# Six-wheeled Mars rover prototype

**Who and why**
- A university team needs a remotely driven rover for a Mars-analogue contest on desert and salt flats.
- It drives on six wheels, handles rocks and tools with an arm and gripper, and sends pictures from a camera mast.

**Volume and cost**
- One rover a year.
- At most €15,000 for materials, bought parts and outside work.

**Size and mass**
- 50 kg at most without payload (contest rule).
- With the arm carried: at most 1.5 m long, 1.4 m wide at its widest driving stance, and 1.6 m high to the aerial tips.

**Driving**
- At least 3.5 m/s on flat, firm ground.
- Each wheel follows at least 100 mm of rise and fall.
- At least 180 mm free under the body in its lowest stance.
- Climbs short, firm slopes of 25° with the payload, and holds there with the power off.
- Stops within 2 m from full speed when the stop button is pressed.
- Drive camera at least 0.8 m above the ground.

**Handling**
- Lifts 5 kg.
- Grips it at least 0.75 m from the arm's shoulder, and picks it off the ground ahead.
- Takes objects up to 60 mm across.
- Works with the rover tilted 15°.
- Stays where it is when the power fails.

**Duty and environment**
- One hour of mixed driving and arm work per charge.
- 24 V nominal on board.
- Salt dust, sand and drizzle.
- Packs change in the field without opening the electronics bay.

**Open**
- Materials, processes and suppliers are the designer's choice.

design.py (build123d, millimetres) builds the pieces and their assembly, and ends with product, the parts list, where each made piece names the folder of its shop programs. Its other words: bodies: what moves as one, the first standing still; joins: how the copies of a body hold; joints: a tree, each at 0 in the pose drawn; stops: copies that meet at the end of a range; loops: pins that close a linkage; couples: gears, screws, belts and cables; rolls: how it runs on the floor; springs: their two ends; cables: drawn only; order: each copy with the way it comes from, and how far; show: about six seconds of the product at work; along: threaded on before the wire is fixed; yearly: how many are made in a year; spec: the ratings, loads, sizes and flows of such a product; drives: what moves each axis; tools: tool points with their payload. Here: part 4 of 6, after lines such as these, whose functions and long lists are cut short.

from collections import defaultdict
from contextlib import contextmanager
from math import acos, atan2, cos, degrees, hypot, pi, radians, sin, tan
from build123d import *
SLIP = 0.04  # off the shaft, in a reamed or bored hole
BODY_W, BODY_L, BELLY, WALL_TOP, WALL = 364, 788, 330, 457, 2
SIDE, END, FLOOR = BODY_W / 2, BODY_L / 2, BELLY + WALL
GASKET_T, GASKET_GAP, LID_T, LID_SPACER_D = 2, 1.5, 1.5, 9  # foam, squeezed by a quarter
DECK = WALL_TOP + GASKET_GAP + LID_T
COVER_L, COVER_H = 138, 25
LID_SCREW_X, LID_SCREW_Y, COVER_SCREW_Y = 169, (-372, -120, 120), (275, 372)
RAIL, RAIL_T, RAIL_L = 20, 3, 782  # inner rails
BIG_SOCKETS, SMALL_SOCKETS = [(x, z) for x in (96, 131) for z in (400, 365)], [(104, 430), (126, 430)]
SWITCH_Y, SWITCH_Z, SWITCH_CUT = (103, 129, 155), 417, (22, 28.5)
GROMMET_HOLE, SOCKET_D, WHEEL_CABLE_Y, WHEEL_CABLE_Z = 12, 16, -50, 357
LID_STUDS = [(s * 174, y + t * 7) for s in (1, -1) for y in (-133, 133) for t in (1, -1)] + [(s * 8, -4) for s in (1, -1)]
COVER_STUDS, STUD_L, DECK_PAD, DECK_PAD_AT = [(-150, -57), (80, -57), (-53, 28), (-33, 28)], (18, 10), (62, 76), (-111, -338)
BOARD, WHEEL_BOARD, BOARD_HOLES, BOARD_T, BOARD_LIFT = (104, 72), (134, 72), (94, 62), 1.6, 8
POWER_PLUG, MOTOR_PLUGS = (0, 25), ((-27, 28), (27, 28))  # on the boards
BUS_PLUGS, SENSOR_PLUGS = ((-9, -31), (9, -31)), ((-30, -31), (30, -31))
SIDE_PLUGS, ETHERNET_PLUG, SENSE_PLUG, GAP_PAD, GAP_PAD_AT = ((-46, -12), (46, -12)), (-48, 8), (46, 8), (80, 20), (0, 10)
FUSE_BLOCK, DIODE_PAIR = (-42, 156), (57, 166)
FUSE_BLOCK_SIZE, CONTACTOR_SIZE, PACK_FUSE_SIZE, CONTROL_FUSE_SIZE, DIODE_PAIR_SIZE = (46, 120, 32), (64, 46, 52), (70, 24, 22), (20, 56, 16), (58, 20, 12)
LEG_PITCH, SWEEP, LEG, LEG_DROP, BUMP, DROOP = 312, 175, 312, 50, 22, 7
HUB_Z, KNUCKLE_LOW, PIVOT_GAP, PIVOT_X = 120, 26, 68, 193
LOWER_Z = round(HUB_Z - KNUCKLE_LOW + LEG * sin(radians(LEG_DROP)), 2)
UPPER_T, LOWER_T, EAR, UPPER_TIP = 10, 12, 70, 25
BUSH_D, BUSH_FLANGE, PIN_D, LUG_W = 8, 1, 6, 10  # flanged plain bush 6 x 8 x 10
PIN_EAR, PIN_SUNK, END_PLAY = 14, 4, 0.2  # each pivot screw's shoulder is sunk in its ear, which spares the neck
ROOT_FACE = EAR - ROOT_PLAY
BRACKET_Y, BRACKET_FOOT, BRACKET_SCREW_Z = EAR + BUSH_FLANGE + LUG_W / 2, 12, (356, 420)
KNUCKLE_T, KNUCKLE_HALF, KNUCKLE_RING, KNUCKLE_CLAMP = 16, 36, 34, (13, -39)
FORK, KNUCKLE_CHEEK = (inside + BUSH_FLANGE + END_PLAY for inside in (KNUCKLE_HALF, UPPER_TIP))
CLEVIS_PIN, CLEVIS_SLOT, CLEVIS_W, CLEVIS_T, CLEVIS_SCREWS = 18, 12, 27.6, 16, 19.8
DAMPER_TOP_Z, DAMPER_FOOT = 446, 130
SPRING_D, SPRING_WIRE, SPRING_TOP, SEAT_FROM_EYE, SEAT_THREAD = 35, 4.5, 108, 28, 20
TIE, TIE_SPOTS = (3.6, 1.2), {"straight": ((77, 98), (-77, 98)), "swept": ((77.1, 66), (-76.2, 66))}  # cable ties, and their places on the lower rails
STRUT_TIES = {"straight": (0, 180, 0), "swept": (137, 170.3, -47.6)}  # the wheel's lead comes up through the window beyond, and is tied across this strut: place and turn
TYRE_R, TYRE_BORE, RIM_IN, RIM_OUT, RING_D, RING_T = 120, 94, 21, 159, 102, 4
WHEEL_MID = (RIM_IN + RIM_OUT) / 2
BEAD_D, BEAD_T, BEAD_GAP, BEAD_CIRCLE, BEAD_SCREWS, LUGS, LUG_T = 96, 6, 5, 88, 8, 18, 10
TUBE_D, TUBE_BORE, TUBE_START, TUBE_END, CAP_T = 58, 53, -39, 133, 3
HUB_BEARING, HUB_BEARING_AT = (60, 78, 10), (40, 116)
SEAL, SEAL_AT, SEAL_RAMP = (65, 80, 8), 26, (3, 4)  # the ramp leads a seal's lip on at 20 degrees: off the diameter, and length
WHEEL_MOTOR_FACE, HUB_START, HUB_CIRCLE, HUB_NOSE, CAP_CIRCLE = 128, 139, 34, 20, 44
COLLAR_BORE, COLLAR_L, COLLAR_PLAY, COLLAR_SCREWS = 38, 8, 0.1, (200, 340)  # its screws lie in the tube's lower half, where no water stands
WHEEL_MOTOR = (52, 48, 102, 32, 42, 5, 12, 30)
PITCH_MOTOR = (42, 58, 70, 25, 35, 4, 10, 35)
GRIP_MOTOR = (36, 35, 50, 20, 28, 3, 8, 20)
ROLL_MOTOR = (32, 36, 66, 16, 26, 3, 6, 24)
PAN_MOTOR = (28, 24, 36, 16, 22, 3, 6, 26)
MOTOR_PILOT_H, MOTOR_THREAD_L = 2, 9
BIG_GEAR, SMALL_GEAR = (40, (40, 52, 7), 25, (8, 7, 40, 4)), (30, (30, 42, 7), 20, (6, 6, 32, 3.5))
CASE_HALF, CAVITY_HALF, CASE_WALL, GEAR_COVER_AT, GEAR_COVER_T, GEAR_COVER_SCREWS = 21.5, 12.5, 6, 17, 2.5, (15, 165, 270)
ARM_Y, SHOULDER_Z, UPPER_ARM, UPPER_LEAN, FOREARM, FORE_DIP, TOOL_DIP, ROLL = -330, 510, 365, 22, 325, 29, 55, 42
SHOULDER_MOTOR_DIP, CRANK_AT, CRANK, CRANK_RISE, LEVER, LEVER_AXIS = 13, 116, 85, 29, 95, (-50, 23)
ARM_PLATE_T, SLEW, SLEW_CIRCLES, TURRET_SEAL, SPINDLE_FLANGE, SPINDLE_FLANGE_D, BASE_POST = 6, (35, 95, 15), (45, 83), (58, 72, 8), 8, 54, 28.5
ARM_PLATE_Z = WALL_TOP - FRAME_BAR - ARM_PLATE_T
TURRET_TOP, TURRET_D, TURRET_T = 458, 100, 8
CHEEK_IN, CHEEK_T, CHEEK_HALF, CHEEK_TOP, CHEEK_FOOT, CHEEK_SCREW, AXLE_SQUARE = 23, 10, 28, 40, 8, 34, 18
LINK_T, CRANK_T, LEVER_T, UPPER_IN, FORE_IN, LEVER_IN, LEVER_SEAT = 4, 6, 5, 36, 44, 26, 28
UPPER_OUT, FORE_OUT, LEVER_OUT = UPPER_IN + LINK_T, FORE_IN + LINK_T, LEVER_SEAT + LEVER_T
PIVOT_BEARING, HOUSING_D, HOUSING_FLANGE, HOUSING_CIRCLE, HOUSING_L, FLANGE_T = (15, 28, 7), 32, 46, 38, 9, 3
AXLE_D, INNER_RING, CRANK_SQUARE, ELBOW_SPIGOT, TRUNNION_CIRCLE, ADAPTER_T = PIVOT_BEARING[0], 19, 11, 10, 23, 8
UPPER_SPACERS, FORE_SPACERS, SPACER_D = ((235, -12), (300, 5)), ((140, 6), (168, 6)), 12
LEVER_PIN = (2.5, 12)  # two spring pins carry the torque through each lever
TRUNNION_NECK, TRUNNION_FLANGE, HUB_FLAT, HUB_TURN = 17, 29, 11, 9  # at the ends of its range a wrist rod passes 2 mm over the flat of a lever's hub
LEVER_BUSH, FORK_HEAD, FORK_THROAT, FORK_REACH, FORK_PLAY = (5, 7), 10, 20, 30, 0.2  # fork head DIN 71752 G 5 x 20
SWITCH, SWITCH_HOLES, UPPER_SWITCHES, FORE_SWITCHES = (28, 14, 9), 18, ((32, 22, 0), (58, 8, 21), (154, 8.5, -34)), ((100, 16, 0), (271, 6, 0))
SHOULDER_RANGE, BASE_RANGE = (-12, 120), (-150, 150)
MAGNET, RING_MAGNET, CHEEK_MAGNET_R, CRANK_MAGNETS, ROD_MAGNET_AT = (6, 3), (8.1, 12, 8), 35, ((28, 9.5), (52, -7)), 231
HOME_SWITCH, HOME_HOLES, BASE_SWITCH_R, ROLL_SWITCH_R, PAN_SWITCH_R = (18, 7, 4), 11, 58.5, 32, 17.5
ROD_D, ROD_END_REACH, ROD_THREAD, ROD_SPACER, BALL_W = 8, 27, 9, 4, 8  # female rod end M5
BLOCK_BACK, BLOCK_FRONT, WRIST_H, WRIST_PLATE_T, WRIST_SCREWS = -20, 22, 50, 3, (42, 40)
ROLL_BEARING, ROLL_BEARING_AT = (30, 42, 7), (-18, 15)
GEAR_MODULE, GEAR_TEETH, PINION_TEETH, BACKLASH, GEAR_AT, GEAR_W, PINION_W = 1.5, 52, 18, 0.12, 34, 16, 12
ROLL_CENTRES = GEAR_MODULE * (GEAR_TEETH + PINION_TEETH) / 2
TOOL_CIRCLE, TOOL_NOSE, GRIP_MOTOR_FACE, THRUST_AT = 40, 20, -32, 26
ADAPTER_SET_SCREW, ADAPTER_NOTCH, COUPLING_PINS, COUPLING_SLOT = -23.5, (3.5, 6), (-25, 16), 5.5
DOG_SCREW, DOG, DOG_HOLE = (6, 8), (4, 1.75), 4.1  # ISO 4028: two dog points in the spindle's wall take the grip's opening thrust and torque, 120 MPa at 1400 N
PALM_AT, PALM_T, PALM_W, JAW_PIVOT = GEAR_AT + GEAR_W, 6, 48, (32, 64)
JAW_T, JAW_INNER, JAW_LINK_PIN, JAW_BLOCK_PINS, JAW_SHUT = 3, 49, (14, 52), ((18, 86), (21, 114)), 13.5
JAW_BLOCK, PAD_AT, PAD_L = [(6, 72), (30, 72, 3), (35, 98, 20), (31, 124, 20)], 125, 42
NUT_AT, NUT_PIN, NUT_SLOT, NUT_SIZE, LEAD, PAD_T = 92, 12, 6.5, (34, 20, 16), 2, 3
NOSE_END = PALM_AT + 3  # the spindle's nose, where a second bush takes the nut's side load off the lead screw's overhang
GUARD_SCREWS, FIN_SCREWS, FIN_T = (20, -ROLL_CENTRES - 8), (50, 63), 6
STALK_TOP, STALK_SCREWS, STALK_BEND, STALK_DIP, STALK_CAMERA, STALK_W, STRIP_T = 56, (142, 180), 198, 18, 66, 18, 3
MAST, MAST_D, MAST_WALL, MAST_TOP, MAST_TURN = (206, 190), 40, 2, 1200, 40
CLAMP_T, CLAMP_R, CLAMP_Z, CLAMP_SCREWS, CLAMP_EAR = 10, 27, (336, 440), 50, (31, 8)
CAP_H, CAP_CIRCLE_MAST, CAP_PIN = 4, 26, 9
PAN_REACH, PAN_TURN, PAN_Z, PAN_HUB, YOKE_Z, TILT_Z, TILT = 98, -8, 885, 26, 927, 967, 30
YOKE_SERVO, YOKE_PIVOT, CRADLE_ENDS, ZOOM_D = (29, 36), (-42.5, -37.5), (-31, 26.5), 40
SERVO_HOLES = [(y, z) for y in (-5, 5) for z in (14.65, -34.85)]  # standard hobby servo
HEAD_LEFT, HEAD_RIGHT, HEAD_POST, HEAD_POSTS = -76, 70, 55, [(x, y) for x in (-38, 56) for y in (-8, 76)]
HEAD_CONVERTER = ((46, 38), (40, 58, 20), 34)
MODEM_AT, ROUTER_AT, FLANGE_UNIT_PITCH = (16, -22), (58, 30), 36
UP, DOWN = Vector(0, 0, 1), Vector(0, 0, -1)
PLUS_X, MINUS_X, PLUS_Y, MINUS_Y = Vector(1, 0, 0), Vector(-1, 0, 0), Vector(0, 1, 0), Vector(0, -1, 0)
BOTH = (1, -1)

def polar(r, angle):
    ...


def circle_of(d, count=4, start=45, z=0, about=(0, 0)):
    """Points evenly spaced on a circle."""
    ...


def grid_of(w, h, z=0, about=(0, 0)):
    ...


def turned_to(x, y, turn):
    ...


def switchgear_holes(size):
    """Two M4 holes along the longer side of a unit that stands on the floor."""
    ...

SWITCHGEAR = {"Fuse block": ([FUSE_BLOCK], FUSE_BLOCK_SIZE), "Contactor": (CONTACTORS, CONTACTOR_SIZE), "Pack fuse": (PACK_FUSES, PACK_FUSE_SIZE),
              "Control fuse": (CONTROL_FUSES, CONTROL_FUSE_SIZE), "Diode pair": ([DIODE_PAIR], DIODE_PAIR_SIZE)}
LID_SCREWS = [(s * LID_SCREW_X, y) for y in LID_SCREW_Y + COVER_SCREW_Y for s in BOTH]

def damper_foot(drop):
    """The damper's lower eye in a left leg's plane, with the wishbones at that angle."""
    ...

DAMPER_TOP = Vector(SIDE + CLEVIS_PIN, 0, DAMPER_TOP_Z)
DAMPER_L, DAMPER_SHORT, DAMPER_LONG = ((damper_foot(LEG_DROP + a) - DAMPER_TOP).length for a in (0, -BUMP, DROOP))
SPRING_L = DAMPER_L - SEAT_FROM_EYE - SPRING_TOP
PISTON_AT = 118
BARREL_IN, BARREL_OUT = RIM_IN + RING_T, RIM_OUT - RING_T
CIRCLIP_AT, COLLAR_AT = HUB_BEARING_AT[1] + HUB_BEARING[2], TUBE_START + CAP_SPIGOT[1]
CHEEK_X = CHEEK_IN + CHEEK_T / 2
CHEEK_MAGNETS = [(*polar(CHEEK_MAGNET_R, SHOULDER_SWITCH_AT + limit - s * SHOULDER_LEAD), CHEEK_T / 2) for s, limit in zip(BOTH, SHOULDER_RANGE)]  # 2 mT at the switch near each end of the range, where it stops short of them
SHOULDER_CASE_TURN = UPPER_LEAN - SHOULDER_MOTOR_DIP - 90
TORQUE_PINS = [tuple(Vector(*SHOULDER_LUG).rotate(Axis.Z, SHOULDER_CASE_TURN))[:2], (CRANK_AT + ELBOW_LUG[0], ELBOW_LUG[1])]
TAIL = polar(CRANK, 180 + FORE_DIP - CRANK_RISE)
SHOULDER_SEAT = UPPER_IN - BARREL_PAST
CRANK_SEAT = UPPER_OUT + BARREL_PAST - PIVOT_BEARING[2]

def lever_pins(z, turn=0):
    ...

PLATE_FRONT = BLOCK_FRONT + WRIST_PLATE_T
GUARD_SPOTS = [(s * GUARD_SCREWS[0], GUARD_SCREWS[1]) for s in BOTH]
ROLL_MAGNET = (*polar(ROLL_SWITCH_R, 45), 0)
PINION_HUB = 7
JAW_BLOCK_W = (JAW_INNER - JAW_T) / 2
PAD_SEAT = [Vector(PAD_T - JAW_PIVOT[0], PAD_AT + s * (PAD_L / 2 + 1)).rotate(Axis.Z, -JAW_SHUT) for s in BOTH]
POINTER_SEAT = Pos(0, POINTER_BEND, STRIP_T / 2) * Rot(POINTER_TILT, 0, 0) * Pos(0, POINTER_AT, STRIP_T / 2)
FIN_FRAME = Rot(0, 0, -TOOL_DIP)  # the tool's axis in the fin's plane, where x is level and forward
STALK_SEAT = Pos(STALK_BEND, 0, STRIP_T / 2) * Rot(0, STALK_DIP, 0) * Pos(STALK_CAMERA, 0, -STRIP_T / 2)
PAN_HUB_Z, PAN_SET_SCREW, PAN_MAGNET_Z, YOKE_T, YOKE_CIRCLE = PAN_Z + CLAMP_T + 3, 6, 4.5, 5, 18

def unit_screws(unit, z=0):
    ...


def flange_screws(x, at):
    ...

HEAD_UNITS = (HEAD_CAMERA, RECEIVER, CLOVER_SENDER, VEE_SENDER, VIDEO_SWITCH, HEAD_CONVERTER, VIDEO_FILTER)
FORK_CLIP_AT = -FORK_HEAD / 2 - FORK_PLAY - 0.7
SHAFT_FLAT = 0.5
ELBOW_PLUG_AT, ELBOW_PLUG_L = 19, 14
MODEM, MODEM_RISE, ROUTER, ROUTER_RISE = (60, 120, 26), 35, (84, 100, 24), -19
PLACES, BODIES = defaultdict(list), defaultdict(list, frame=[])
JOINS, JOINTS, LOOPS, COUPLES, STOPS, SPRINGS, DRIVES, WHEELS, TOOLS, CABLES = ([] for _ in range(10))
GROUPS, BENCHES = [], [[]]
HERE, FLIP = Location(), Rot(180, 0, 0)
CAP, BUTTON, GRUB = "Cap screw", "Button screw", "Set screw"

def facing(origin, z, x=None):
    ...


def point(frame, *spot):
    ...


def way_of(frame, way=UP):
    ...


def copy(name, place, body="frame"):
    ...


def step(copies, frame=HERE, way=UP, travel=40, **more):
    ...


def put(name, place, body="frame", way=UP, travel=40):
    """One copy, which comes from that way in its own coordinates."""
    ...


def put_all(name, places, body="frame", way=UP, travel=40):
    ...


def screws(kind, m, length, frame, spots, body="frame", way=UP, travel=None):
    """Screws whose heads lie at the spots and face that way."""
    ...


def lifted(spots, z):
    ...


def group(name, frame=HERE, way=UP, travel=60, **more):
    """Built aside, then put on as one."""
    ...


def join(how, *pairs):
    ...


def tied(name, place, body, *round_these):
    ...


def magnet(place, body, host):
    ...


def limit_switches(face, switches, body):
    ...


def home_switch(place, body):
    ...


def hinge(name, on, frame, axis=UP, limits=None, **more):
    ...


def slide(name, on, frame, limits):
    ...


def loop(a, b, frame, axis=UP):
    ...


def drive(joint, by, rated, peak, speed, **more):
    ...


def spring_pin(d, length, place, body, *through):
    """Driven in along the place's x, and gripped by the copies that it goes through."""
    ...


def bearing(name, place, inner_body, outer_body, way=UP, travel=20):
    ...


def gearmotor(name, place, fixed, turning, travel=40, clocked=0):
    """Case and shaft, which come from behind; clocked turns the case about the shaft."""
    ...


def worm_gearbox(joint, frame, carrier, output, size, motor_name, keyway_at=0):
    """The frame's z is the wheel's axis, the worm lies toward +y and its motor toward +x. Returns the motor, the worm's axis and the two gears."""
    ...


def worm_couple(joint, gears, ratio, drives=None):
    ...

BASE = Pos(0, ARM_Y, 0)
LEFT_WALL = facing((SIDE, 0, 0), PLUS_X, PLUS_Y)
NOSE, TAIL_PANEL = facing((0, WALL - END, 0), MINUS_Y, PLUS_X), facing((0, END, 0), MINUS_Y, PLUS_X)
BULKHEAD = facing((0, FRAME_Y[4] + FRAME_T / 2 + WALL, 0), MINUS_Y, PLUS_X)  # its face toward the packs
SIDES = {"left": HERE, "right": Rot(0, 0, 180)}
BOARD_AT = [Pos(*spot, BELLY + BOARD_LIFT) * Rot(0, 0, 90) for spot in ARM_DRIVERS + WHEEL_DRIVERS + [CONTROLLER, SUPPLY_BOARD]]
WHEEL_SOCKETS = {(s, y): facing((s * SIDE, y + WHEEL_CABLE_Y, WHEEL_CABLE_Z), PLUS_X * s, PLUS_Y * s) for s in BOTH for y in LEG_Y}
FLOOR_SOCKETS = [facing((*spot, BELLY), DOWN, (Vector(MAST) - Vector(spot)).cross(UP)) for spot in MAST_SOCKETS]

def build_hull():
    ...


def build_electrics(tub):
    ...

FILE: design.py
def close_lid():
    join("glue", put("Notch wall", Pos(0, 0, ARM_PLATE_Z + ARM_PLATE_T)), "Arm plate-1")
    put("Lid gasket", Pos(0, 0, WALL_TOP))
    put_all("Lid spacer", [Pos(*spot, WALL_TOP) for spot in LID_SCREWS], travel=10)
    with group("lid"):
        lid = put("Lid", Pos(0, 0, DECK - LID_T))
        for stud in put_all("Lid stud", [Pos(*spot, DECK - LID_T) for spot in LID_STUDS], way=DOWN, travel=20):
            join("press", stud, lid)
        join("glue", put("Deck pad", Pos(*DECK_PAD_AT, DECK)), lid)
    screws(BUTTON, 4, 8, HERE, [(s * LID_SCREW_X, y, DECK) for y in LID_SCREW_Y for s in BOTH])
    posts = [(s * LID_SCREW_X, y, DECK) for y in COVER_SCREW_Y for s in BOTH]
    put_all("Cover standoff", [Pos(spot) for spot in posts], travel=10)
    middle = Pos(0, END - COVER_L / 2, DECK)
    join("glue", put("Cover gasket", middle), lid)
    with group("battery cover"):
        cover = put("Battery cover", middle)
        for stud in put_all("Cover stud", [middle * Pos(*spot, COVER_H) for spot in COVER_STUDS], way=DOWN, travel=12):
            join("press", stud, cover)
        corners = [middle * Pos(x * SIDE, y * COVER_L / 2, GASKET_GAP) * Rot(0, 0, 90 * k) for k, (x, y) in enumerate(((-1, -1), (1, -1), (1, 1), (-1, 1)))]
        for corner in put_all("Cover corner", corners, way=DOWN, travel=30):
            join("glue", corner, cover)
    screws(BUTTON, 4, 8, HERE, lifted(posts, DECK + COVER_H + LID_T))


# ---------------------------------------------------------------- legs and wheels
LEGS = {}


def bushes(host, frame, spots, face, body):
    """Flanged bushes to both sides of the frame's middle, pressed into the faces at x = +-face."""
    for s, piece in zip(BOTH, host):
        for bush in put_all("Pivot bush", [frame * facing((s * face, *spot), MINUS_X * s) for spot in spots], body, travel=10):
            join("press", bush, piece)


def pivot_pins(frame, spot, face, body):
    for s in BOTH:
        put("Pivot pin", frame * facing((s * (face - PIN_SUNK), *spot), PLUS_X * s), body, travel=26)


def build_wheel(leg, hub):
    """The hub's z runs outboard and its y up."""
    knuckle_body, wheel = f"{leg} knuckle", f"{leg} wheel"
    tube = put("Motor tube", hub, knuckle_body)
    motor = gearmotor("Wheel motor", hub * Pos(0, 0, WHEEL_MOTOR_FACE), knuckle_body, wheel, 190)
    screws(CAP, 5, 12, hub, circle_of(WHEEL_MOTOR[4], z=TUBE_END), knuckle_body)
    with group(knuckle_body, hub, DOWN):
        knuckle = put("Knuckle", hub, knuckle_body)
        bushes([knuckle] * 2, hub, [(PIVOT_GAP - KNUCKLE_LOW, 0)], KNUCKLE_CHEEK, knuckle_body)
    screws(CAP, 4, 25, hub, [(KNUCKLE_CLAMP[0], KNUCKLE_CLAMP[1] - 1, 0)], knuckle_body, PLUS_X)
    put("Cap collar", hub * Pos(0, 0, COLLAR_AT), knuckle_body, DOWN)
    for angle in COLLAR_SCREWS:
        screws(BUTTON, 4, 8, hub * Rot(0, 0, angle), [((TUBE_D - SLIP) / 2, 0, COLLAR_AT + COLLAR_L / 2)], knuckle_body, PLUS_X)
    with group(f"{leg} cap", hub, DOWN):
        put("Motor cap", hub * Pos(0, 0, TUBE_START), knuckle_body)
        put("Cap O-ring", hub * Pos(0, 0, (TUBE_START + COLLAR_AT) / 2), knuckle_body, travel=10)
        put("Cable gland", hub * Pos(0, 0, TUBE_START - CAP_T) * FLIP, knuckle_body, travel=10)
    screws(BUTTON, 3, 12, hub, circle_of(CAP_CIRCLE, 3, 30, TUBE_START - CAP_T), knuckle_body, DOWN)
    with group(f"{leg} rim", hub, UP, 140):
        barrel = put("Rim barrel", hub, wheel)
        rings = [bearing("Hub bearing", hub * Pos(0, 0, z), knuckle_body, wheel, way, 70) for z, way in zip(HUB_BEARING_AT, (DOWN, UP))]
        seal = put("Hub seal", hub * Pos(0, 0, SEAL_AT), wheel, DOWN)
        tyre = [copy(name, hub * Pos(0, 0, WHEEL_MID) * Rot(0, 0, 180 / LUGS), wheel) for name in ("Tyre", "Tyre insert")]
        step(tyre, hub, UP, 150)
        put("Bead ring", hub * Pos(0, 0, RIM_IN), wheel, DOWN)
        screws(BUTTON, 3, 10, hub, circle_of(BEAD_CIRCLE, BEAD_SCREWS, 22.5, RIM_IN), wheel, DOWN)
    join("snap", put("Hub circlip", hub * Pos(0, 0, CIRCLIP_AT), knuckle_body, UP, 70), tube)
    with group(f"{leg} face", hub):
        put("Wheel hub", hub, wheel)
        put("Wheel face", hub * Pos(0, 0, BARREL_OUT), wheel)
        screws(BUTTON, 4, 12, hub, circle_of(HUB_CIRCLE, z=RIM_OUT), wheel)
    screws(BUTTON, 3, 10, hub, circle_of(BEAD_CIRCLE, BEAD_SCREWS, 22.5, RIM_OUT), wheel)
    join("clamp", knuckle, tube)
    # The inner rings stand still, so theirs is only a light fit; the tube's shoulder and the circlip locate them
    join("press", seal, barrel, *[piece for inner, outer in rings for piece in (inner, tube, outer, barrel)])
    hinge(wheel, knuckle_body, hub * Pos(0, 0, WHEEL_MID))
    drive(wheel, motor, 5, 15, 1920, brake=True)
    WHEELS.append([wheel, tyre[0]])


def build_leg(leg, station, sweep):
    """The station's x runs outboard; sweep is toward its +y, or -y, or none."""
    lower, upper, damper, piston = f"{leg} leg", f"{leg} upper wishbone", f"{leg} damper", f"{leg} piston"
    kind, along = "swept" if sweep else "straight", PLUS_Y * (sweep or 1)
    normal = Vector(sin(radians(LEG_DROP)), 0, cos(radians(LEG_DROP))) * -(sweep or 1)
    top = DOWN * (sweep or 1)
    low_frame, high_frame = (station * facing((PIVOT_X, 0, z), normal, along) for z in (LOWER_Z, LOWER_Z + PIVOT_GAP))
    tip, reach = Pos(SWEEP * abs(sweep), LEG), polar(LEG, -LEG_DROP)
    hub = station * facing((PIVOT_X + reach[0], SWEEP * sweep, HUB_Z), PLUS_X, PLUS_Y)
    foot = damper_foot(LEG_DROP)
    strut = station * facing(DAMPER_TOP, foot - DAMPER_TOP, PLUS_Y)
    high_clevis = station * facing((SIDE, 0, DAMPER_TOP_Z), DOWN, PLUS_Y)
    low_clevis = low_frame * Pos(0, DAMPER_FOOT) * Pos(top * LOWER_T / 2) * Rot(90 * top.Z, 0, 0)

    brackets = put_all("Leg bracket", [station * facing((SIDE, s * BRACKET_Y, LOWER_Z), MINUS_Y, PLUS_X) for s in BOTH], way=PLUS_X)
    screws(CAP, 5, 20, station, [(SIDE + BRACKET_FOOT, s * BRACKET_Y, z) for s in BOTH for z in BRACKET_SCREW_Z], way=PLUS_X)
    bushes(brackets, station * facing((PIVOT_X, 0, LOWER_Z), PLUS_X, PLUS_Y), [(0, 0), (PIVOT_GAP, 0)], EAR + BUSH_FLANGE, "frame")
    put("Damper clevis", high_clevis, way=PLUS_Y)
    screws(BUTTON, 4, 12, station, [(SIDE - WALL - RAIL_T, s * CLEVIS_SCREWS / 2, DAMPER_TOP_Z) for s in BOTH], way=MINUS_X, travel=45)
    with group(damper, station, PLUS_X):
        unit = [copy("Damper", strut, damper), copy("Damper rod", strut, piston)]
        step(unit)
        spring = put("Leg spring", strut * Pos(0, 0, SPRING_TOP), damper, UP, 130)
        put("Spring seat", strut * Pos(0, 0, DAMPER_L - SEAT_FROM_EYE), piston, UP, 45)
    put("Damper pin", high_clevis * facing((CLEVIS_SLOT / 2, CLEVIS_PIN, 0), MINUS_X), travel=32)
    put(f"Upper {kind} wishbone", high_frame, upper, PLUS_Y * cos(radians(25)) - top * sin(radians(25)), 280)
    pivot_pins(high_frame, (0, 0), ROOT_FACE, upper)
    with group(lower, station, DOWN, 80):
        wishbone = put(f"Lower {kind} wishbone", low_frame, lower)
        bushes([wishbone] * 2, low_frame * tip, [(0, 0)], FORK, lower)
        put("Damper clevis", low_clevis, lower, PLUS_Y)
        screws(BUTTON, 4, 20, low_clevis, [(s * CLEVIS_SCREWS / 2, -LOWER_T, 0) for s in BOTH], lower, MINUS_Y)
    pivot_pins(low_frame, (0, 0), ROOT_FACE, lower)
    put("Damper pin", low_clevis * facing((CLEVIS_SLOT / 2, CLEVIS_PIN, 0), MINUS_X), lower, travel=130)
    hinge(lower, "frame", station * Pos(PIVOT_X, 0, LOWER_Z), PLUS_Y, [-BUMP, DROOP])
    hinge(f"{leg} knuckle", lower, hub * Pos(0, -KNUCKLE_LOW), PLUS_X)
    hinge(upper, "frame", station * Pos(PIVOT_X, 0, LOWER_Z + PIVOT_GAP), PLUS_Y)
    hinge(damper, "frame", strut, PLUS_X)
    slide(piston, damper, strut * Pos(0, 0, PISTON_AT), [round(DAMPER_SHORT - DAMPER_L, 2), round(DAMPER_LONG - DAMPER_L, 2)])
    with group(f"{leg} wheel", hub, UP, 90):
        build_wheel(leg, hub)
    pivot_pins(hub, (-KNUCKLE_LOW, 0), KNUCKLE_HALF, f"{leg} knuckle")
    pivot_pins(high_frame * tip, (0, 0), UPPER_TIP, upper)
    loop(upper, f"{leg} knuckle", high_frame * tip, PLUS_X)
    loop(piston, lower, strut * Pos(0, 0, DAMPER_L), PLUS_X)
    STOPS.extend({"joint": lower, "at": at, "between": unit} for at in (-BUMP, DROOP))
    SPRINGS.append({"copy": spring, "from": [damper, point(strut, 0, 0, SPRING_TOP)], "to": [piston, point(strut, 0, 0, SPRING_TOP + SPRING_L)]})
    # The wheel's lead ends in a plug, which is wired once the lead is through the cap's gland and the lower wishbone
    wall = WHEEL_SOCKETS[round(way_of(station, PLUS_X)[0]), round(station.position.Y)]
    way_out = [Vector(way_of(wall)) * 10, Vector(way_of(low_frame, PLUS_Y)) * 30, MINUS_Y * 60]  # between the wishbones
    BENCHES[-1].append({"put": [copy("Wheel plug", wall)], "path": [point(HERE, *move) for move in way_out]})
    tie = low_frame * facing(TIE_SPOTS[kind][way_of(low_frame, PLUS_X)[1] * WHEEL_CABLE_Y < 0], MINUS_Y * top.Z, PLUS_X)
    tied("Leg tie", tie, lower, wishbone)
    crossing = low_frame * turned_to(*STRUT_TIES[kind]) * facing(top * LOWER_T / 2, top, MINUS_X * -top.Z)  # y toward the wheel, z up from the strut
    tied("Strut tie", crossing * Rot(0, 0, 45) * Rot(90, 0, 0), lower, wishbone)
    LEGS[leg] = (station, sweep, hub, wall, tie * Pos(0, LOWER_T / 2 + 3.2) * Rot(0, 90 + 90 * top.Z, 0), crossing)


def build_legs():
    for (side, turn), s in zip(SIDES.items(), BOTH):
        for name, k in (("front", -1), ("middle", 0), ("rear", 1)):
            build_leg(f"{side} {name}", turn * Pos(0, s * k * LEG_PITCH), s * k)


# ---------------------------------------------------------------- arm
SHOULDER = facing((0, ARM_Y, SHOULDER_Z), PLUS_X, PLUS_Y)
UPPER = SHOULDER * Rot(0, 0, 90 - UPPER_LEAN)  # x up the arm, y toward its front, z to the left
FORE = facing((UPPER * Pos(UPPER_ARM, 0)).position, MINUS_X, MINUS_Y) * Rot(0, 0, -FORE_DIP)  # x toward the wrist, y up, z to the right
CRANK_FRAME = UPPER * Pos(CRANK_AT, 0) * Rot(0, 0, CRANK_RISE + UPPER_LEAN - 90)
LEVER_SHAFT, WRIST = (FORE * Pos(*spot) * Rot(0, 0, 90 + FORE_DIP - TOOL_DIP) for spot in (LEVER_AXIS, (FOREARM, 0)))
LEVER_HUB = LEVER_SHAFT * Rot(0, 0, HUB_TURN)
TOOL = WRIST * facing((0, 0, 0), MINUS_Y, DOWN)
HAND = TOOL * Rot(0, 0, ROLL)
FIN = FORE * Pos(FOREARM, 0) * Rot(0, 0, FORE_DIP)
STALK = FIN * facing((0, STALK_TOP, 0), PLUS_Y, PLUS_X)


def outward(frame, s):
    """The frame, with its z turned to that side."""
    return frame if s > 0 else frame * FLIP


def housing_screws(face, body):
    screws(BUTTON, 3, 6, face, circle_of(HOUSING_CIRCLE, z=FLANGE_T), body)


def pivot_bearing(face, housing, body, inner_body, shaft):
    inner, outer = bearing("Pivot bearing", face * Pos(0, 0, FLANGE_T - HOUSING_L), inner_body, body, DOWN)
    join("press", outer, housing, inner, shaft)


def pivot(face, body, inner_body, shaft, fastened=True):
    """A housing with its bearing, whose flange lies on that face of a plate."""
    with group(f"pivot {len(PLACES['Bearing housing']) + 1}", face, UP, 20):
        pivot_bearing(face, put("Bearing housing", face, body), body, inner_body, shaft)
    if fastened:
        housing_screws(face, body)


def end_screw(face, m, t, body):
    put(f"Large washer M{m}", face, body, travel=10)
    screws(BUTTON, m, 12, face, [(0, 0, t)], body)


UPPER_SHAFTS = ((CRANK_AT, "crank", "Crank shaft-1"), (UPPER_ARM, "elbow", "Elbow axle-1"))
PIN_FRAMES = [UPPER * Pos(*spot) for spot in TORQUE_PINS]


def pin_sleeve(frame, s, way=UP):
    put("Pin sleeve", frame * Pos(0, 0, CASE_HALF if s > 0 else -UPPER_IN), "shoulder", way, 80)


def build_turret():
    with group("turret"):
        motor, axis, gears = worm_gearbox("shoulder", UPPER * Rot(0, 0, SHOULDER_CASE_TURN), "shoulder", "base", "Big", "Arm motor", SHOULDER_MOTOR_DIP)
        with group("shoulder axle", SHOULDER, UP, 70):
            put("Shoulder axle", SHOULDER, "base")
            put("Big key", SHOULDER, "base", PLUS_X, 10)
        for s in (-1, 1):
            cheek = put("Turret cheek", SHOULDER * Pos(0, 0, s * CHEEK_X), "base", UP * s, 25)
        for x, y, z in CHEEK_MAGNETS:
            magnet(SHOULDER * Pos(x, y, CHEEK_X + z - MAGNET[1]), "base", cheek)
    screws(BUTTON, 5, 16, BASE, grid_of(2 * CHEEK_X, 2 * CHEEK_SCREW, TURRET_TOP + CHEEK_FOOT), "base")
    hinge("shoulder", "base", SHOULDER, limits=list(SHOULDER_RANGE))
    worm_couple("shoulder", gears, -BIG_GEAR[0])
    drive("shoulder", motor, 90, 120, 12)
    return axis


def build_elbow_drive():
    with group("crank shaft", UPPER):
        put("Crank shaft", CRANK_FRAME, "crank")
        put("Small key", CRANK_FRAME, "crank", PLUS_X, 10)
    put("Torque pin", PIN_FRAMES[1], "shoulder")
    pin_sleeve(PIN_FRAMES[1], -1)
    with group("elbow gearbox", UPPER, UP, 80):
        motor, _, gears = worm_gearbox("elbow", UPPER * Pos(CRANK_AT, 0), "shoulder", "crank", "Small", "Arm motor", CRANK_RISE + UPPER_LEAN - 90)
    pin_sleeve(PIN_FRAMES[1], 1)
    hinge("crank", "shoulder", CRANK_FRAME)
    hinge("elbow", "shoulder", FORE, limits=[-10, 125])
    worm_couple("elbow", gears, SMALL_GEAR[0], "crank")
    drive("elbow", motor, 45, 60, 16)


def build_upper_arm():
    """Its bearings are pressed on one at a time."""
    shoulder_worm = build_turret()
    put("Torque pin", PIN_FRAMES[0], "shoulder", UP, 70)
    for s in BOTH:
        pin_sleeve(PIN_FRAMES[0], s, UP * s)
    with group("right upper arm plate", UPPER, DOWN):
        put("Upper arm plate", UPPER * Pos(0, 0, -UPPER_OUT), "shoulder")
        pivot(UPPER * FLIP * Pos(0, 0, UPPER_OUT), "shoulder", "base", "Shoulder axle-1")
        for x, body, shaft in UPPER_SHAFTS:
            pivot(UPPER * Pos(x, 0, -UPPER_IN), "shoulder", body, shaft)
    build_elbow_drive()
    put_all("Upper arm spacer", [UPPER * Pos(*spot) for spot in UPPER_SPACERS], "shoulder")
    put("Elbow axle", FORE, "elbow", DOWN)
    faces, housings = [UPPER * Pos(x, 0, UPPER_IN) * FLIP for x, *_ in UPPER_SHAFTS], []
    with group("left upper arm plate", UPPER):
        put("Upper arm plate", UPPER * Pos(0, 0, UPPER_IN), "shoulder")
        for face in faces:
            housings.append(put("Bearing housing", face, "shoulder"))
            housing_screws(face, "shoulder")
        limit_switches(UPPER * Pos(0, 0, UPPER_OUT), UPPER_SWITCHES, "shoulder")
    pivot(UPPER * Pos(0, 0, UPPER_OUT), "shoulder", "base", "Shoulder axle-1")
    for face, housing, (_, body, shaft) in zip(faces, housings, UPPER_SHAFTS):
        pivot_bearing(face, housing, "shoulder", body, shaft)
    for s in BOTH:
        screws(BUTTON, 5, 12, UPPER, lifted(UPPER_SPACERS, s * UPPER_OUT), "shoulder", UP * s)
        for frame in PIN_FRAMES:
            end_screw(outward(frame, s) * Pos(0, 0, UPPER_OUT), 5, 1, "shoulder")
        end_screw(outward(SHOULDER, s) * Pos(0, 0, SHOULDER_SEAT + PIVOT_BEARING[2]), 6, 1.6, "base")
        frame = outward(CRANK_FRAME, s)
        put("Axle ring", frame * Pos(0, 0, CRANK_SEAT + PIVOT_BEARING[2]), "crank")
        with group(f"crank {1 + (s < 0)}", frame):
            crank = put("Crank", frame * Pos(0, 0, FORE_IN), "crank")
            screws(BUTTON, 5, 25, frame, [(CRANK, 0, FORE_IN)], "crank", DOWN)
            for spot in CRANK_MAGNETS * (s > 0):
                magnet(frame * Pos(*spot, FORE_IN) * FLIP, "crank", crank)
        end_screw(frame * Pos(0, 0, FORE_IN + CRANK_T), 5, 1, "crank")
        put("Axle ring", outward(FORE, s) * Pos(0, 0, CRANK_SEAT + PIVOT_BEARING[2]), "elbow")
    return shoulder_worm


def levers(frame, body, hub):
    for s in BOTH:
        side, seat = outward(frame * Rot(0, 0, HUB_TURN), s), frame * Pos(0, 0, LEVER_SEAT if s > 0 else -LEVER_OUT)
        trunnion = put("Trunnion", side, body)
        with group(f"lever {len(PLACES['Trunnion'])}", side):
            lever = put("Lever", seat, body)
            join("press", put("Lever bush", seat * Pos(LEVER, 0), body, travel=10), lever)
        for pin in put_all("Spring pin {}x{}".format(*LEVER_PIN), [side * Pos(spot) for spot in lever_pins(LEVER_OUT)], body, travel=14):
            join("press", pin, trunnion, pin, lever, pin, hub)
        screws(BUTTON, 3, 12, side, circle_of(TRUNNION_CIRCLE, z=LEVER_OUT), body)


def elbow_rod(body, start, end):
    """From the crank's bolt at start to the forearm's at end; both frames' z points outward."""
    pins = [frame * Pos(0, 0, FORE_OUT) for frame in (start, end)]
    a, b = ((pin * Pos(0, 0, ROD_SPACER + BALL_W / 2)).position for pin in pins)
    out = Vector(way_of(start))
    put("Crank spacer", pins[0] * Pos(0, 0, CRANK_T - LINK_T), "crank", travel=22)
    put("Rod spacer", pins[1], "elbow", travel=22)
    with group(body, start):
        put("Elbow rod", facing((a + b) / 2, b - a), body)
        for here, there, host in ((a, b, "crank"), (b, a, "elbow")):
            eye = facing(here, out, there - here)
            put("Jam nut M5", eye * facing((ROD_END_REACH, 0, 0), PLUS_X, PLUS_Y), body, DOWN, 14)
            step([copy("Rod end", eye, body), copy("Rod end ball", eye, host)], eye, MINUS_X, 12)
    for pin, host in zip(pins, ("crank", "elbow")):
        put("Lock nut M5", pin * Pos(0, 0, ROD_SPACER + BALL_W), host, travel=10)
    hinge(body, "crank", facing(a, out))
    loop(body, "elbow", facing(b, out))


def wrist_rod(body, s):
    """Its forks straddle the levers, so that its 430 N at the ends of the range act in their plane."""
    start, end = (outward(frame, s) * Pos(LEVER, 0, LEVER_SEAT + LEVER_T / 2) for frame in (LEVER_SHAFT, WRIST))
    a, b, out = start.position, end.position, Vector(way_of(start))
    forks = [facing(a, out, b - a), facing(b, out, a - b)]
    with group(body, start, PLUS_X, 25):
        rod = put("Wrist rod", facing((a + b) / 2, b - a), body)
        if s < 0:  # it comes down beside a limit switch at each end of the wrist's range, with a pole toward it
            join("glue", put("Ring magnet", facing(a, b - a) * Pos(0, 0, ROD_MAGNET_AT), body, travel=130), rod)
        for fork in forks:
            put("Jam nut M5", fork * facing((FORK_REACH, 0, 0), PLUS_X, PLUS_Y), body, DOWN, 14)
            put("Fork head", fork, body, MINUS_X, 12)
    for fork in forks:
        pin = put("Fork pin", fork, body, travel=16)
        join("snap", put("Fork clip", fork * Pos(0, 0, FORK_CLIP_AT), body, MINUS_X, 10), pin)
    hinge(body, "lever shaft", forks[0])
    loop(body, "wrist pitch", forks[1])


def build_jaw(s, name):
    jaw, link = f"{name} jaw", f"{name} link"
    side = HAND * Rot(0, 0, 90 - 90 * s)
    frame = side * facing((JAW_PIVOT[0], 0, JAW_PIVOT[1]), MINUS_Y, PLUS_X)
    nut_pin = side * facing((NUT_PIN, 0, NUT_AT), MINUS_Y, (JAW_PIVOT[0] + JAW_LINK_PIN[0] - NUT_PIN, 0, JAW_PIVOT[1] + JAW_LINK_PIN[1] - NUT_AT))
    put("Grip link", nut_pin, link, PLUS_X)
    spring_pin(4, 20, nut_pin * Rot(0, -90, 0), "grip", "Grip nut-1")
    pins = [(0, 0), JAW_LINK_PIN, *JAW_BLOCK_PINS]
    put_all("Jaw pin", [frame * Pos(*spot) for spot in pins[:2]], jaw, travel=55)
    with group(jaw, frame, PLUS_X, 30):
        tooth = put("Jaw tooth", frame, jaw)
        for z, way in ((JAW_T / 2, UP), (-JAW_INNER / 2, DOWN)):
            block = put("Jaw block", frame * Pos(0, 0, z), jaw, way)
            b, a = PAD_SEAT
            join("glue", put("Jaw pad", frame * facing((a + b) / 2 + UP * (z + JAW_BLOCK_W / 2), UP.cross(b - a), b - a), jaw, travel=10), block, tooth, block)
        put_all("Jaw pin", [frame * Pos(*spot) for spot in pins[2:]], jaw, travel=55)
    for t in BOTH:
        put("Jaw plate", frame * Pos(0, 0, t * (JAW_INNER + JAW_T) / 2), jaw, UP * t, 10)
        screws(BUTTON, 3, 8, frame, lifted(pins, t * (JAW_INNER / 2 + JAW_T)), jaw, UP * t)
    hinge(jaw, "wrist roll", frame)
    hinge(link, "grip", nut_pin)
    loop(link, jaw, frame * Pos(*JAW_LINK_PIN))


def build_wrist():
    block = put("Wrist block", TOOL, "wrist pitch")
    rear = bearing("Roll bearing", TOOL * Pos(0, 0, ROLL_BEARING_AT[0]), "wrist roll", "wrist pitch", UP, 45)
    put("Roll spacer", TOOL * Pos(0, 0, ROLL_BEARING_AT[0] + ROLL_BEARING[2]), "wrist pitch")
    front = bearing("Roll bearing", TOOL * Pos(0, 0, ROLL_BEARING_AT[1]), "wrist roll", "wrist pitch")
    levers(WRIST * FLIP, "wrist pitch", block)
    pinion_axis = TOOL * Pos(0, -ROLL_CENTRES) * Rot(0, 0, -ROLL * GEAR_TEETH / PINION_TEETH)
    with group("wrist plate", TOOL):
        put("Wrist plate", TOOL * Pos(0, 0, BLOCK_FRONT), "wrist pitch")
        home_switch(TOOL * Pos(0, ROLL_SWITCH_R, PLATE_FRONT), "wrist pitch")
        put("Camera fin", FIN, "wrist pitch", Plane(FIN_FRAME).x_dir)
        screws(BUTTON, 3, 10, TOOL, [(0, y, BLOCK_FRONT) for y in FIN_SCREWS], "wrist pitch", DOWN)
        roll_motor = gearmotor("Roll motor", pinion_axis * Pos(0, 0, BLOCK_FRONT), "wrist pitch", "roll pinion", clocked=45 + ROLL * GEAR_TEETH / PINION_TEETH)
        screws(BUTTON, 3, 8, TOOL, circle_of(ROLL_MOTOR[4], 4, 0, PLATE_FRONT, (0, -ROLL_CENTRES)), "wrist pitch")
        pinion = put("Roll pinion", pinion_axis * Pos(0, 0, GEAR_AT), "roll pinion")
        spring_pin(2, 16, pinion_axis * Pos(0, 0, GEAR_AT - PINION_HUB / 2), "roll pinion", pinion, roll_motor[1])
    screws(BUTTON, 3, 8, TOOL, grid_of(*WRIST_SCREWS, PLATE_FRONT), "wrist pitch")
    with group("roll spindle", TOOL, UP, 70):
        spindle = put("Roll spindle", HAND, "wrist roll")
        bush = put("Thrust bush", HAND * Pos(0, 0, THRUST_AT + 2) * FLIP, "wrist roll", UP, 70)
        nose_bush = put("Thrust bush", HAND * Pos(0, 0, NOSE_END), "wrist roll", UP, 20)
    with group("grip drive", TOOL, DOWN, 170):
        grip_motor = gearmotor("Grip motor", HAND * Pos(0, 0, GRIP_MOTOR_FACE), "wrist roll", "grip screw")
        put("Thrust washer", HAND * Pos(0, 0, GRIP_MOTOR_FACE + MOTOR_PILOT_H), "wrist roll", travel=20)
        spring_pin(3, 12, HAND * Pos(0, 0, COUPLING_PINS[0]), "grip screw", grip_motor[1])
        coupling = put("Screw coupling", HAND, "grip screw")
        put("Grip motor adapter", HAND, "wrist roll", UP, 65)
        screws(CAP, 3, 12, HAND, circle_of(GRIP_MOTOR[4], z=ROLL_BEARING_AT[0] - 9), "wrist roll")
        lead_screw = put("Lead screw", HAND, "grip screw")
        spring_pin(3, 12, HAND * Pos(0, 0, COUPLING_PINS[1]), "grip screw", coupling, lead_screw)
    for s in BOTH:  # each is tightened until its shoulder seats on the spindle
        put("Dog screw M6x8", HAND * facing((0, s * ((GRIP_MOTOR[3] - SLIP) / 2 + DOG_SCREW[1] - DOG[1]), ADAPTER_SET_SCREW), PLUS_Y * s), "wrist roll", travel=12)
    tied("Motor tie", HAND * Pos(0, 0, -85), "wrist roll", grip_motor[0])
    with group("roll gear", HAND, UP, 100):
        gear = put("Roll gear", HAND * Pos(0, 0, GEAR_AT), "wrist roll")
        magnet(HAND * Pos(ROLL_MAGNET) * Pos(0, 0, GEAR_AT + MAGNET[1]) * FLIP, "wrist roll", gear)
    put("Pinion guard", TOOL * Pos(0, 0, PLATE_FRONT), "wrist pitch")
    put_all("Tapping screw", [TOOL * facing(spot, DOWN) for spot in lifted(GUARD_SPOTS, BLOCK_FRONT)], "wrist pitch", travel=11)
    put("Palm", HAND * Pos(0, 0, PALM_AT), "wrist roll", UP, 90)
    for k in range(2):
        bracket = HAND * Pos(0, 0, PALM_AT + PALM_T) * Rot(0, 0, 180 * k)
        with group(f"pointer {k + 1}", bracket, PLUS_Y, 30):
            put("Pointer bracket", bracket, "wrist roll")
            pointer = put("Pointer", bracket * POINTER_SEAT, "wrist roll")
            for z in (20, 32):
                tied("Pointer tie", bracket * POINTER_SEAT * Pos(0, 0, z), "wrist roll", pointer)
            screws(BUTTON, 4, 8, bracket * POINTER_SEAT, [(0, 0, -STRIP_T)], "wrist roll", DOWN)
    screws(CAP, 4, 30, HAND, circle_of(TOOL_CIRCLE, z=PALM_AT + PALM_T + STRIP_T), "wrist roll")
    nut = put("Grip nut", HAND * facing((0, 0, NUT_AT), MINUS_Y, PLUS_X), "grip", PLUS_Y, 45)
    # The inner rings are a light fit between the spindle's shoulder and the motor adapter
    join("press", rear[0], spindle, front[0], spindle, bush, spindle, nose_bush, spindle)
    hinge("wrist pitch", "elbow", WRIST, limits=[-57, 102])
    hinge("wrist roll", "wrist pitch", HAND, limits=[-360, 360])
    hinge("roll pinion", "wrist pitch", pinion_axis)
    hinge("grip screw", "wrist roll", HAND)
    slide("grip", "wrist roll", HAND * Pos(0, 0, NUT_AT), [-9.75, 4])
    COUPLES.append({"follows": "roll pinion", "drive": "wrist roll", "ratio": -GEAR_TEETH / PINION_TEETH, "between": [pinion, gear]})
    COUPLES.append({"follows": "grip screw", "drive": "grip", "ratio": -360 / LEAD, "between": [lead_screw, nut]})
    drive("wrist roll", roll_motor, 5, 8, 120, brake=True)
    drive("grip", grip_motor, 900, 1400, 2 * LEAD)  # 1.3 N m at 120 rpm on the screw; thread and collar leave 22% of it as thrust
    for s, name in zip(BOTH, ("first", "second")):
        build_jaw(s, name)
    with group("wrist camera", STALK):
        put("Camera stalk", STALK, "wrist pitch")
        put("Wrist camera", STALK * STALK_SEAT * FLIP, "wrist pitch")
        screws(BUTTON, 3, 8, STALK * STALK_SEAT, [(s * 8, 0, STRIP_T) for s in BOTH], "wrist pitch")
    screws(CAP, 3, 10, STALK, [(STALK_SCREWS[0], 0, STRIP_T)], "wrist pitch")
    put("Wing screw", STALK * Pos(STALK_SCREWS[1], 0, STRIP_T), "wrist pitch", travel=12)
    TOOLS.append({"on": "Jaw tooth-1", "at": point(HAND, 0, 0, JAW_PIVOT[1] + PAD_AT), "payload_kg": 5})

def forearm_side(s):
    lever_face, wrist_face = (outward(FORE * Pos(*spot, s * FORE_OUT), s) for spot in (LEVER_AXIS, (FOREARM, 0)))
    with group(f"forearm side {1 + (s < 0)}", FORE, UP * s):
        put("Right forearm plate" if s > 0 else "Left forearm plate", FORE * Pos(0, 0, FORE_IN if s > 0 else -FORE_OUT), "elbow")
        screws(BUTTON, 5, 25, FORE, [(*TAIL, s * FORE_IN)], "elbow", DOWN * s)
        if s < 0:
            limit_switches(FORE * Pos(0, 0, -FORE_OUT) * FLIP, [(x, -y, -turn) for x, y, turn in FORE_SWITCHES], "elbow")
        else:
            pivot(lever_face, "elbow", "lever shaft", "Trunnion-1", fastened=False)
            pivot(wrist_face, "elbow", "wrist pitch", "Trunnion-4")
            adapter = lever_face * Pos(0, 0, FLANGE_T)
            with group("pitch motor", adapter):
                put("Wrist motor adapter", adapter, "elbow")
                motor = gearmotor("Pitch motor", LEVER_HUB * Pos(0, 0, FORE_OUT + FLANGE_T + ADAPTER_T) * FLIP, "elbow", "lever shaft", clocked=45 + FORE_DIP - TOOL_DIP + HUB_TURN)
                screws(CAP, 4, 10, adapter, circle_of(PITCH_MOTOR[4], start=0, z=4.5), "elbow", DOWN)
            screws(BUTTON, 3, 14, lever_face, circle_of(HOUSING_CIRCLE, z=-LINK_T), "elbow", DOWN)
            drive("wrist pitch", motor, 15, 20, 30, brake=True)
    end_screw(outward(FORE, s) * Pos(0, 0, FORE_OUT), 6, 1.6, "elbow")
    if s < 0:
        pivot(lever_face, "elbow", "lever shaft", "Trunnion-2")
        pivot(wrist_face, "elbow", "wrist pitch", "Trunnion-3")


def build_forearm():
    forearm_side(1)
    with group("lever shaft", FORE, DOWN):
        levers(LEVER_SHAFT, "lever shaft", put("Lever drum", LEVER_HUB, "lever shaft"))
    hinge("lever shaft", "elbow", LEVER_SHAFT)
    with group("wrist", FORE, DOWN):
        build_wrist()
    put_all("Forearm spacer", [FORE * Pos(*spot) for spot in FORE_SPACERS], "elbow", DOWN)
    forearm_side(-1)
    for s, side in zip(BOTH, ("right", "left")):
        screws(BUTTON, 5, 12, FORE, lifted(FORE_SPACERS, s * FORE_OUT), "elbow", UP * s)
        elbow_rod(f"{side} elbow rod", outward(CRANK_FRAME * Pos(CRANK, 0), -s), outward(FORE * Pos(*TAIL), s))
        wrist_rod(f"{side} wrist rod", s)


# ---------------------------------------------------------------- mast
MAST_FRAME = Pos(*MAST, 0) * Rot(0, 0, MAST_TURN)
CAMERA_ARM = Pos(*MAST, PAN_Z) * Rot(0, 0, 180 + PAN_TURN)
PAN = CAMERA_ARM * Pos(-PAN_REACH, 0, -PAN_Z) * Rot(0, 0, MAST_TURN - 180 - PAN_TURN)
CRADLE = PAN * Pos(0, 0, TILT_Z) * Rot(90 + TILT, 0, 0)
SERVO = PAN * facing((YOKE_SERVO[1], 0, TILT_Z), MINUS_X, MINUS_Y)
HEAD = MAST_FRAME * Pos(0, 0, MAST_TOP + CAP_H)
MODEM_FRAME, ROUTER_FRAME = HEAD * facing((HEAD_LEFT, *MODEM_AT), MINUS_X, MINUS_Y), HEAD * facing((HEAD_RIGHT, *ROUTER_AT), PLUS_X, PLUS_Y)
HEAD_UNIT_NAMES = ("Head camera", "Receiver", "Clover sender", "Vee sender", "Video switch", "Head converter", "Video filter")


def clamp_screw(frame):
    screws(CAP, 4, 16, frame, [(CLAMP_EAR[0], -CLAMP_EAR[1], CLAMP_T / 2)], way=MINUS_Y)


def build_mast_camera():
    arm = put("Camera arm", CAMERA_ARM)
    motor = gearmotor("Pan motor", PAN * Pos(0, 0, PAN_Z), "frame", "camera pan", clocked=PAN_TURN - MAST_TURN)
    screws(BUTTON, 3, 16, CAMERA_ARM, circle_of(PAN_MOTOR[4], z=CLAMP_T, about=(-PAN_REACH, 0)))
    home_switch(CAMERA_ARM * Pos(PAN_SWITCH_R - PAN_REACH, 0, CLAMP_T) * Rot(0, 0, 90), "frame")
    hub = put("Pan hub", PAN * Pos(0, 0, PAN_HUB_Z), "camera pan")
    magnet(PAN * facing((MAGNET[1] + 0.5 - PAN_HUB / 2, 0, PAN_HUB_Z + PAN_MAGNET_Z), MINUS_X), "camera pan", hub)
    screws(GRUB, 4, 10, PAN, [(PAN_MOTOR[6] / 2 - SHAFT_FLAT + 10, 0, PAN_HUB_Z + PAN_SET_SCREW)], "camera pan", PLUS_X)
    put("Camera yoke", PAN * Pos(0, 0, YOKE_Z), "camera pan")
    screws(BUTTON, 3, 10, PAN, circle_of(YOKE_CIRCLE, 3, 60, YOKE_Z + YOKE_T), "camera pan")
    with group("zoom camera"):
        cradle = put("Camera cradle", CRADLE, "camera tilt")
        join("press", put("Insert M5", CRADLE * facing((CRADLE_ENDS[0], 0, 0), MINUS_X), "camera tilt", travel=10), cradle)
        join("glue", put("Zoom camera", CRADLE, "camera tilt"), cradle)
    put("Tilt pin", CRADLE * facing((CRADLE_ENDS[0], 0, 0), MINUS_X), "camera tilt", travel=22)
    servo = [copy("Tilt servo", SERVO, "camera pan"), copy("Tilt servo output", CRADLE * facing((YOKE_SERVO[1], 0, 0), MINUS_X, UP), "camera tilt")]
    step(servo, SERVO, DOWN, 20)
    put_all("Tapping screw", [SERVO * facing(spot, DOWN) for spot in lifted(SERVO_HOLES, -2.5)], "camera pan", travel=11)
    join("glue", servo[1], cradle)  # only the horn is bonded, and the servo pulls off it at its spline
    hinge("camera pan", "frame", PAN * Pos(0, 0, YOKE_Z), limits=[-170, 170])
    hinge("camera tilt", "camera pan", CRADLE, PLUS_X, [-60 - TILT, 60 - TILT])
    drive("camera pan", motor, 1, 2.5, 60)
    drive("camera tilt", servo, 0.5, 1, 300)
    return arm


def build_mast_head():
    put("Mast cap", MAST_FRAME * Pos(0, 0, MAST_TOP))
    plate = put("Head plate", HEAD)
    screws(BUTTON, 4, 10, HEAD, circle_of(CAP_CIRCLE_MAST, z=WALL))
    join("snap", put("Grommet", HEAD * Pos(0, 0, WALL), travel=10), plate)
    step([copy("Modem", MODEM_FRAME), copy("Whip", MODEM_FRAME * facing((0, MODEM_RISE + MODEM[1] / 2, MODEM[2] / 2), PLUS_Y))], MODEM_FRAME)
    screws(BUTTON, 3, 6, HEAD, flange_screws(HEAD_LEFT + WALL, MODEM_AT), way=PLUS_X)
    stubs = [copy(name, ROUTER_FRAME * Pos(ROUTER[0] / 2, ROUTER_RISE - ROUTER[1] / 2 + 22, z) * Rot(0, 90, 0)) for name, z in (("Inner stub antenna", 6), ("Outer stub antenna", 17))]
    step([copy("Router", ROUTER_FRAME), *stubs], ROUTER_FRAME)
    screws(BUTTON, 3, 6, HEAD, flange_screws(HEAD_RIGHT - WALL, ROUTER_AT), way=MINUS_X)
    for name, unit in zip(HEAD_UNIT_NAMES, HEAD_UNITS):
        hangs = unit is HEAD_CONVERTER
        place = HEAD * Pos(*unit[0]) * (FLIP if hangs else Pos(0, 0, WALL))
        aerial = {"Clover sender": "Clover antenna", "Vee sender": "Vee antenna"}.get(name)
        step([copy(name, place)] + ([copy(aerial, place * Pos(0, 0, unit[1][2]))] if aerial else []), place)
        screws(BUTTON, 3, 6, HEAD, unit_screws(unit, WALL * hangs), way=UP if hangs else DOWN)
    put_all("Head standoff", [HEAD * Pos(*spot, WALL) for spot in HEAD_POSTS])
    screws(BUTTON, 4, 8, HEAD, lifted(HEAD_POSTS, 0), way=DOWN)
    put("Head roof", HEAD * Pos(0, 0, WALL + HEAD_POST))
    screws(BUTTON, 4, 8, HEAD, lifted(HEAD_POSTS, 2 * WALL + HEAD_POST))


def build_mast():
    mast = put("Mast", MAST_FRAME, travel=140)
    for k, z in enumerate(CLAMP_Z):
        clamp_screw(Pos(*MAST, z))
        join("clamp", f"Mast clamp-{k + 1}", mast)
    join("glue", put("Mast foot", Pos(*MAST, BELLY), way=DOWN, travel=15), mast)
    put_all("Mast plug", FLOOR_SOCKETS, travel=10)
    with group("mast camera", HERE, UP, MAST_TOP - PAN_Z + 10):
        join("clamp", build_mast_camera(), mast)
    clamp_screw(CAMERA_ARM)
    with group("mast head"):
        build_mast_head()
    for s in BOTH:
        screws(BUTTON, 4, 8, MAST_FRAME, [(0, s * MAST_D / 2, MAST_TOP - CAP_PIN)], way=PLUS_Y * s)


TUB, BASE_WORM = build_hull()
build_legs()
build_electrics(TUB)
close_lid()
SHOULDER_WORM = build_upper_arm()
build_forearm()
build_mast()
for size, spots in (("GX20", BIG_SOCKETS), ("GX12", SMALL_SOCKETS)):
    put_all(f"{size} plug", [NOSE * Pos(*spot, WALL) for spot in spots], travel=12)


# ---------------------------------------------------------------- cables
RED, DARK_LEAD, GREY, WHITE, YELLOW = "#b3211c rubber", "black rubber", "#8a94a3 rubber", "white rubber", "#d9a514 rubber"


def on(body, frame, *spots):
    return [(body, (frame * Pos(*spot)).position) for spot in spots]


FREE = None  # in place of a body: a corner that hangs in the air, and only gives the lead its direction on both sides


def hull(*spots):
    return on("frame", HERE, *spots)


def cable(d, finish, corners):
    """Through its corners, each rounded as widely as its two legs allow; the first bend past a joint is free to flex."""
    bodies, spots = zip(*corners)
    legs = [b - a for a, b in zip(spots, spots[1:])]
    room = [leg.length * (0.9 if k in (0, len(legs) - 1) else 0.48) for k, leg in enumerate(legs)]
    through = [(bodies[0], spots[0], legs[0])]
    for k in range(1, len(legs)):
        if bodies[k] is FREE:
            continue
        reach = min(room[k - 1], room[k], 12 * d)
        start = spots[k] - legs[k - 1].normalized() * reach
        if bodies[k] == bodies[k - 1] or (start - through[-1][1]).length > 2 * d:
            through.append((bodies[k], start, legs[k - 1]))
        through.append((bodies[k], spots[k] + legs[k].normalized() * reach, legs[k]))
    through.append((bodies[-1], spots[-1], legs[-1]))
    CABLES.append({"d": d, "finish": finish, "through": [[body, [round(v, 1) for v in spot], [round(v, 3) for v in way.normalized()]] for body, spot, way in through]})


def rising(spot, level):
    """From a terminal straight up to that level."""
    return hull(spot, (spot[0], spot[1], level))


def through_bulkhead(x, z):
    """From the packs' side forward, straight through a hole."""
    return on("frame", BULKHEAD, (x, z, -28), (x, z, 30))


def plug(board, spot, height=7):
    return point(BOARD_AT[board], *spot, BOARD_T + height)


def stud(name, s, k=0):
    spots, size = SWITCHGEAR[name]
    x, y = spots[k]
    dx, dy, _ = switchgear_holes(size)[s < 0]
    return x + 0.7 * dx, y + 0.7 * dy, FLOOR + size[2] + 8


def fuse_way(k):
    return FUSE_BLOCK[0] + 14 * (k % 2 * 2 - 1), FUSE_BLOCK[1] + 11 * (k // 2 - 2), FLOOR + FUSE_BLOCK_SIZE[2]


def arch(d, finish, start, end, level):
    cable(d, finish, rising(start, level) + rising(end, level)[::-1])


def motor_lead(d, board, channel, onward, level=400, branches=(SENSOR_PLUGS, SIDE_PLUGS)):
    """A motor's cable; the cores of its encoder, and of its brake or switch, branch off to plugs of their own."""
    x, y = MOTOR_PLUGS[channel]
    cable(d, DARK_LEAD, rising(plug(board, (x, y), 10), level) + onward)
    for k, plugs in enumerate(branches):
        arch(3, GREY, plug(board, plugs[channel]), plug(board, (x + k * (6 * channel - 3), y - d / 2 - 1.5), 10), BELLY + 38 + 5 * k)


def elbow_outlet(body, place, bend, *reaches):
    return on(body, place * Pos(0, 0, ELBOW_PLUG_AT) * Rot(bend, 0, 0), *[(0, 0, ELBOW_PLUG_L + reach) for reach in reaches])


CONTROL, SUPPLY = len(BOARD_AT) - 2, len(BOARD_AT) - 1


def rocker_lead(finish, k, pole, onward):
    """From the upper (1) or lower (-1) tab of a rocker switch."""
    y, z = SWITCH_Y[k], SWITCH_Z + 8 * pole
    cable(3, finish, on("frame", LEFT_WALL, (y, z, -20), (y, z, -50)) + onward)
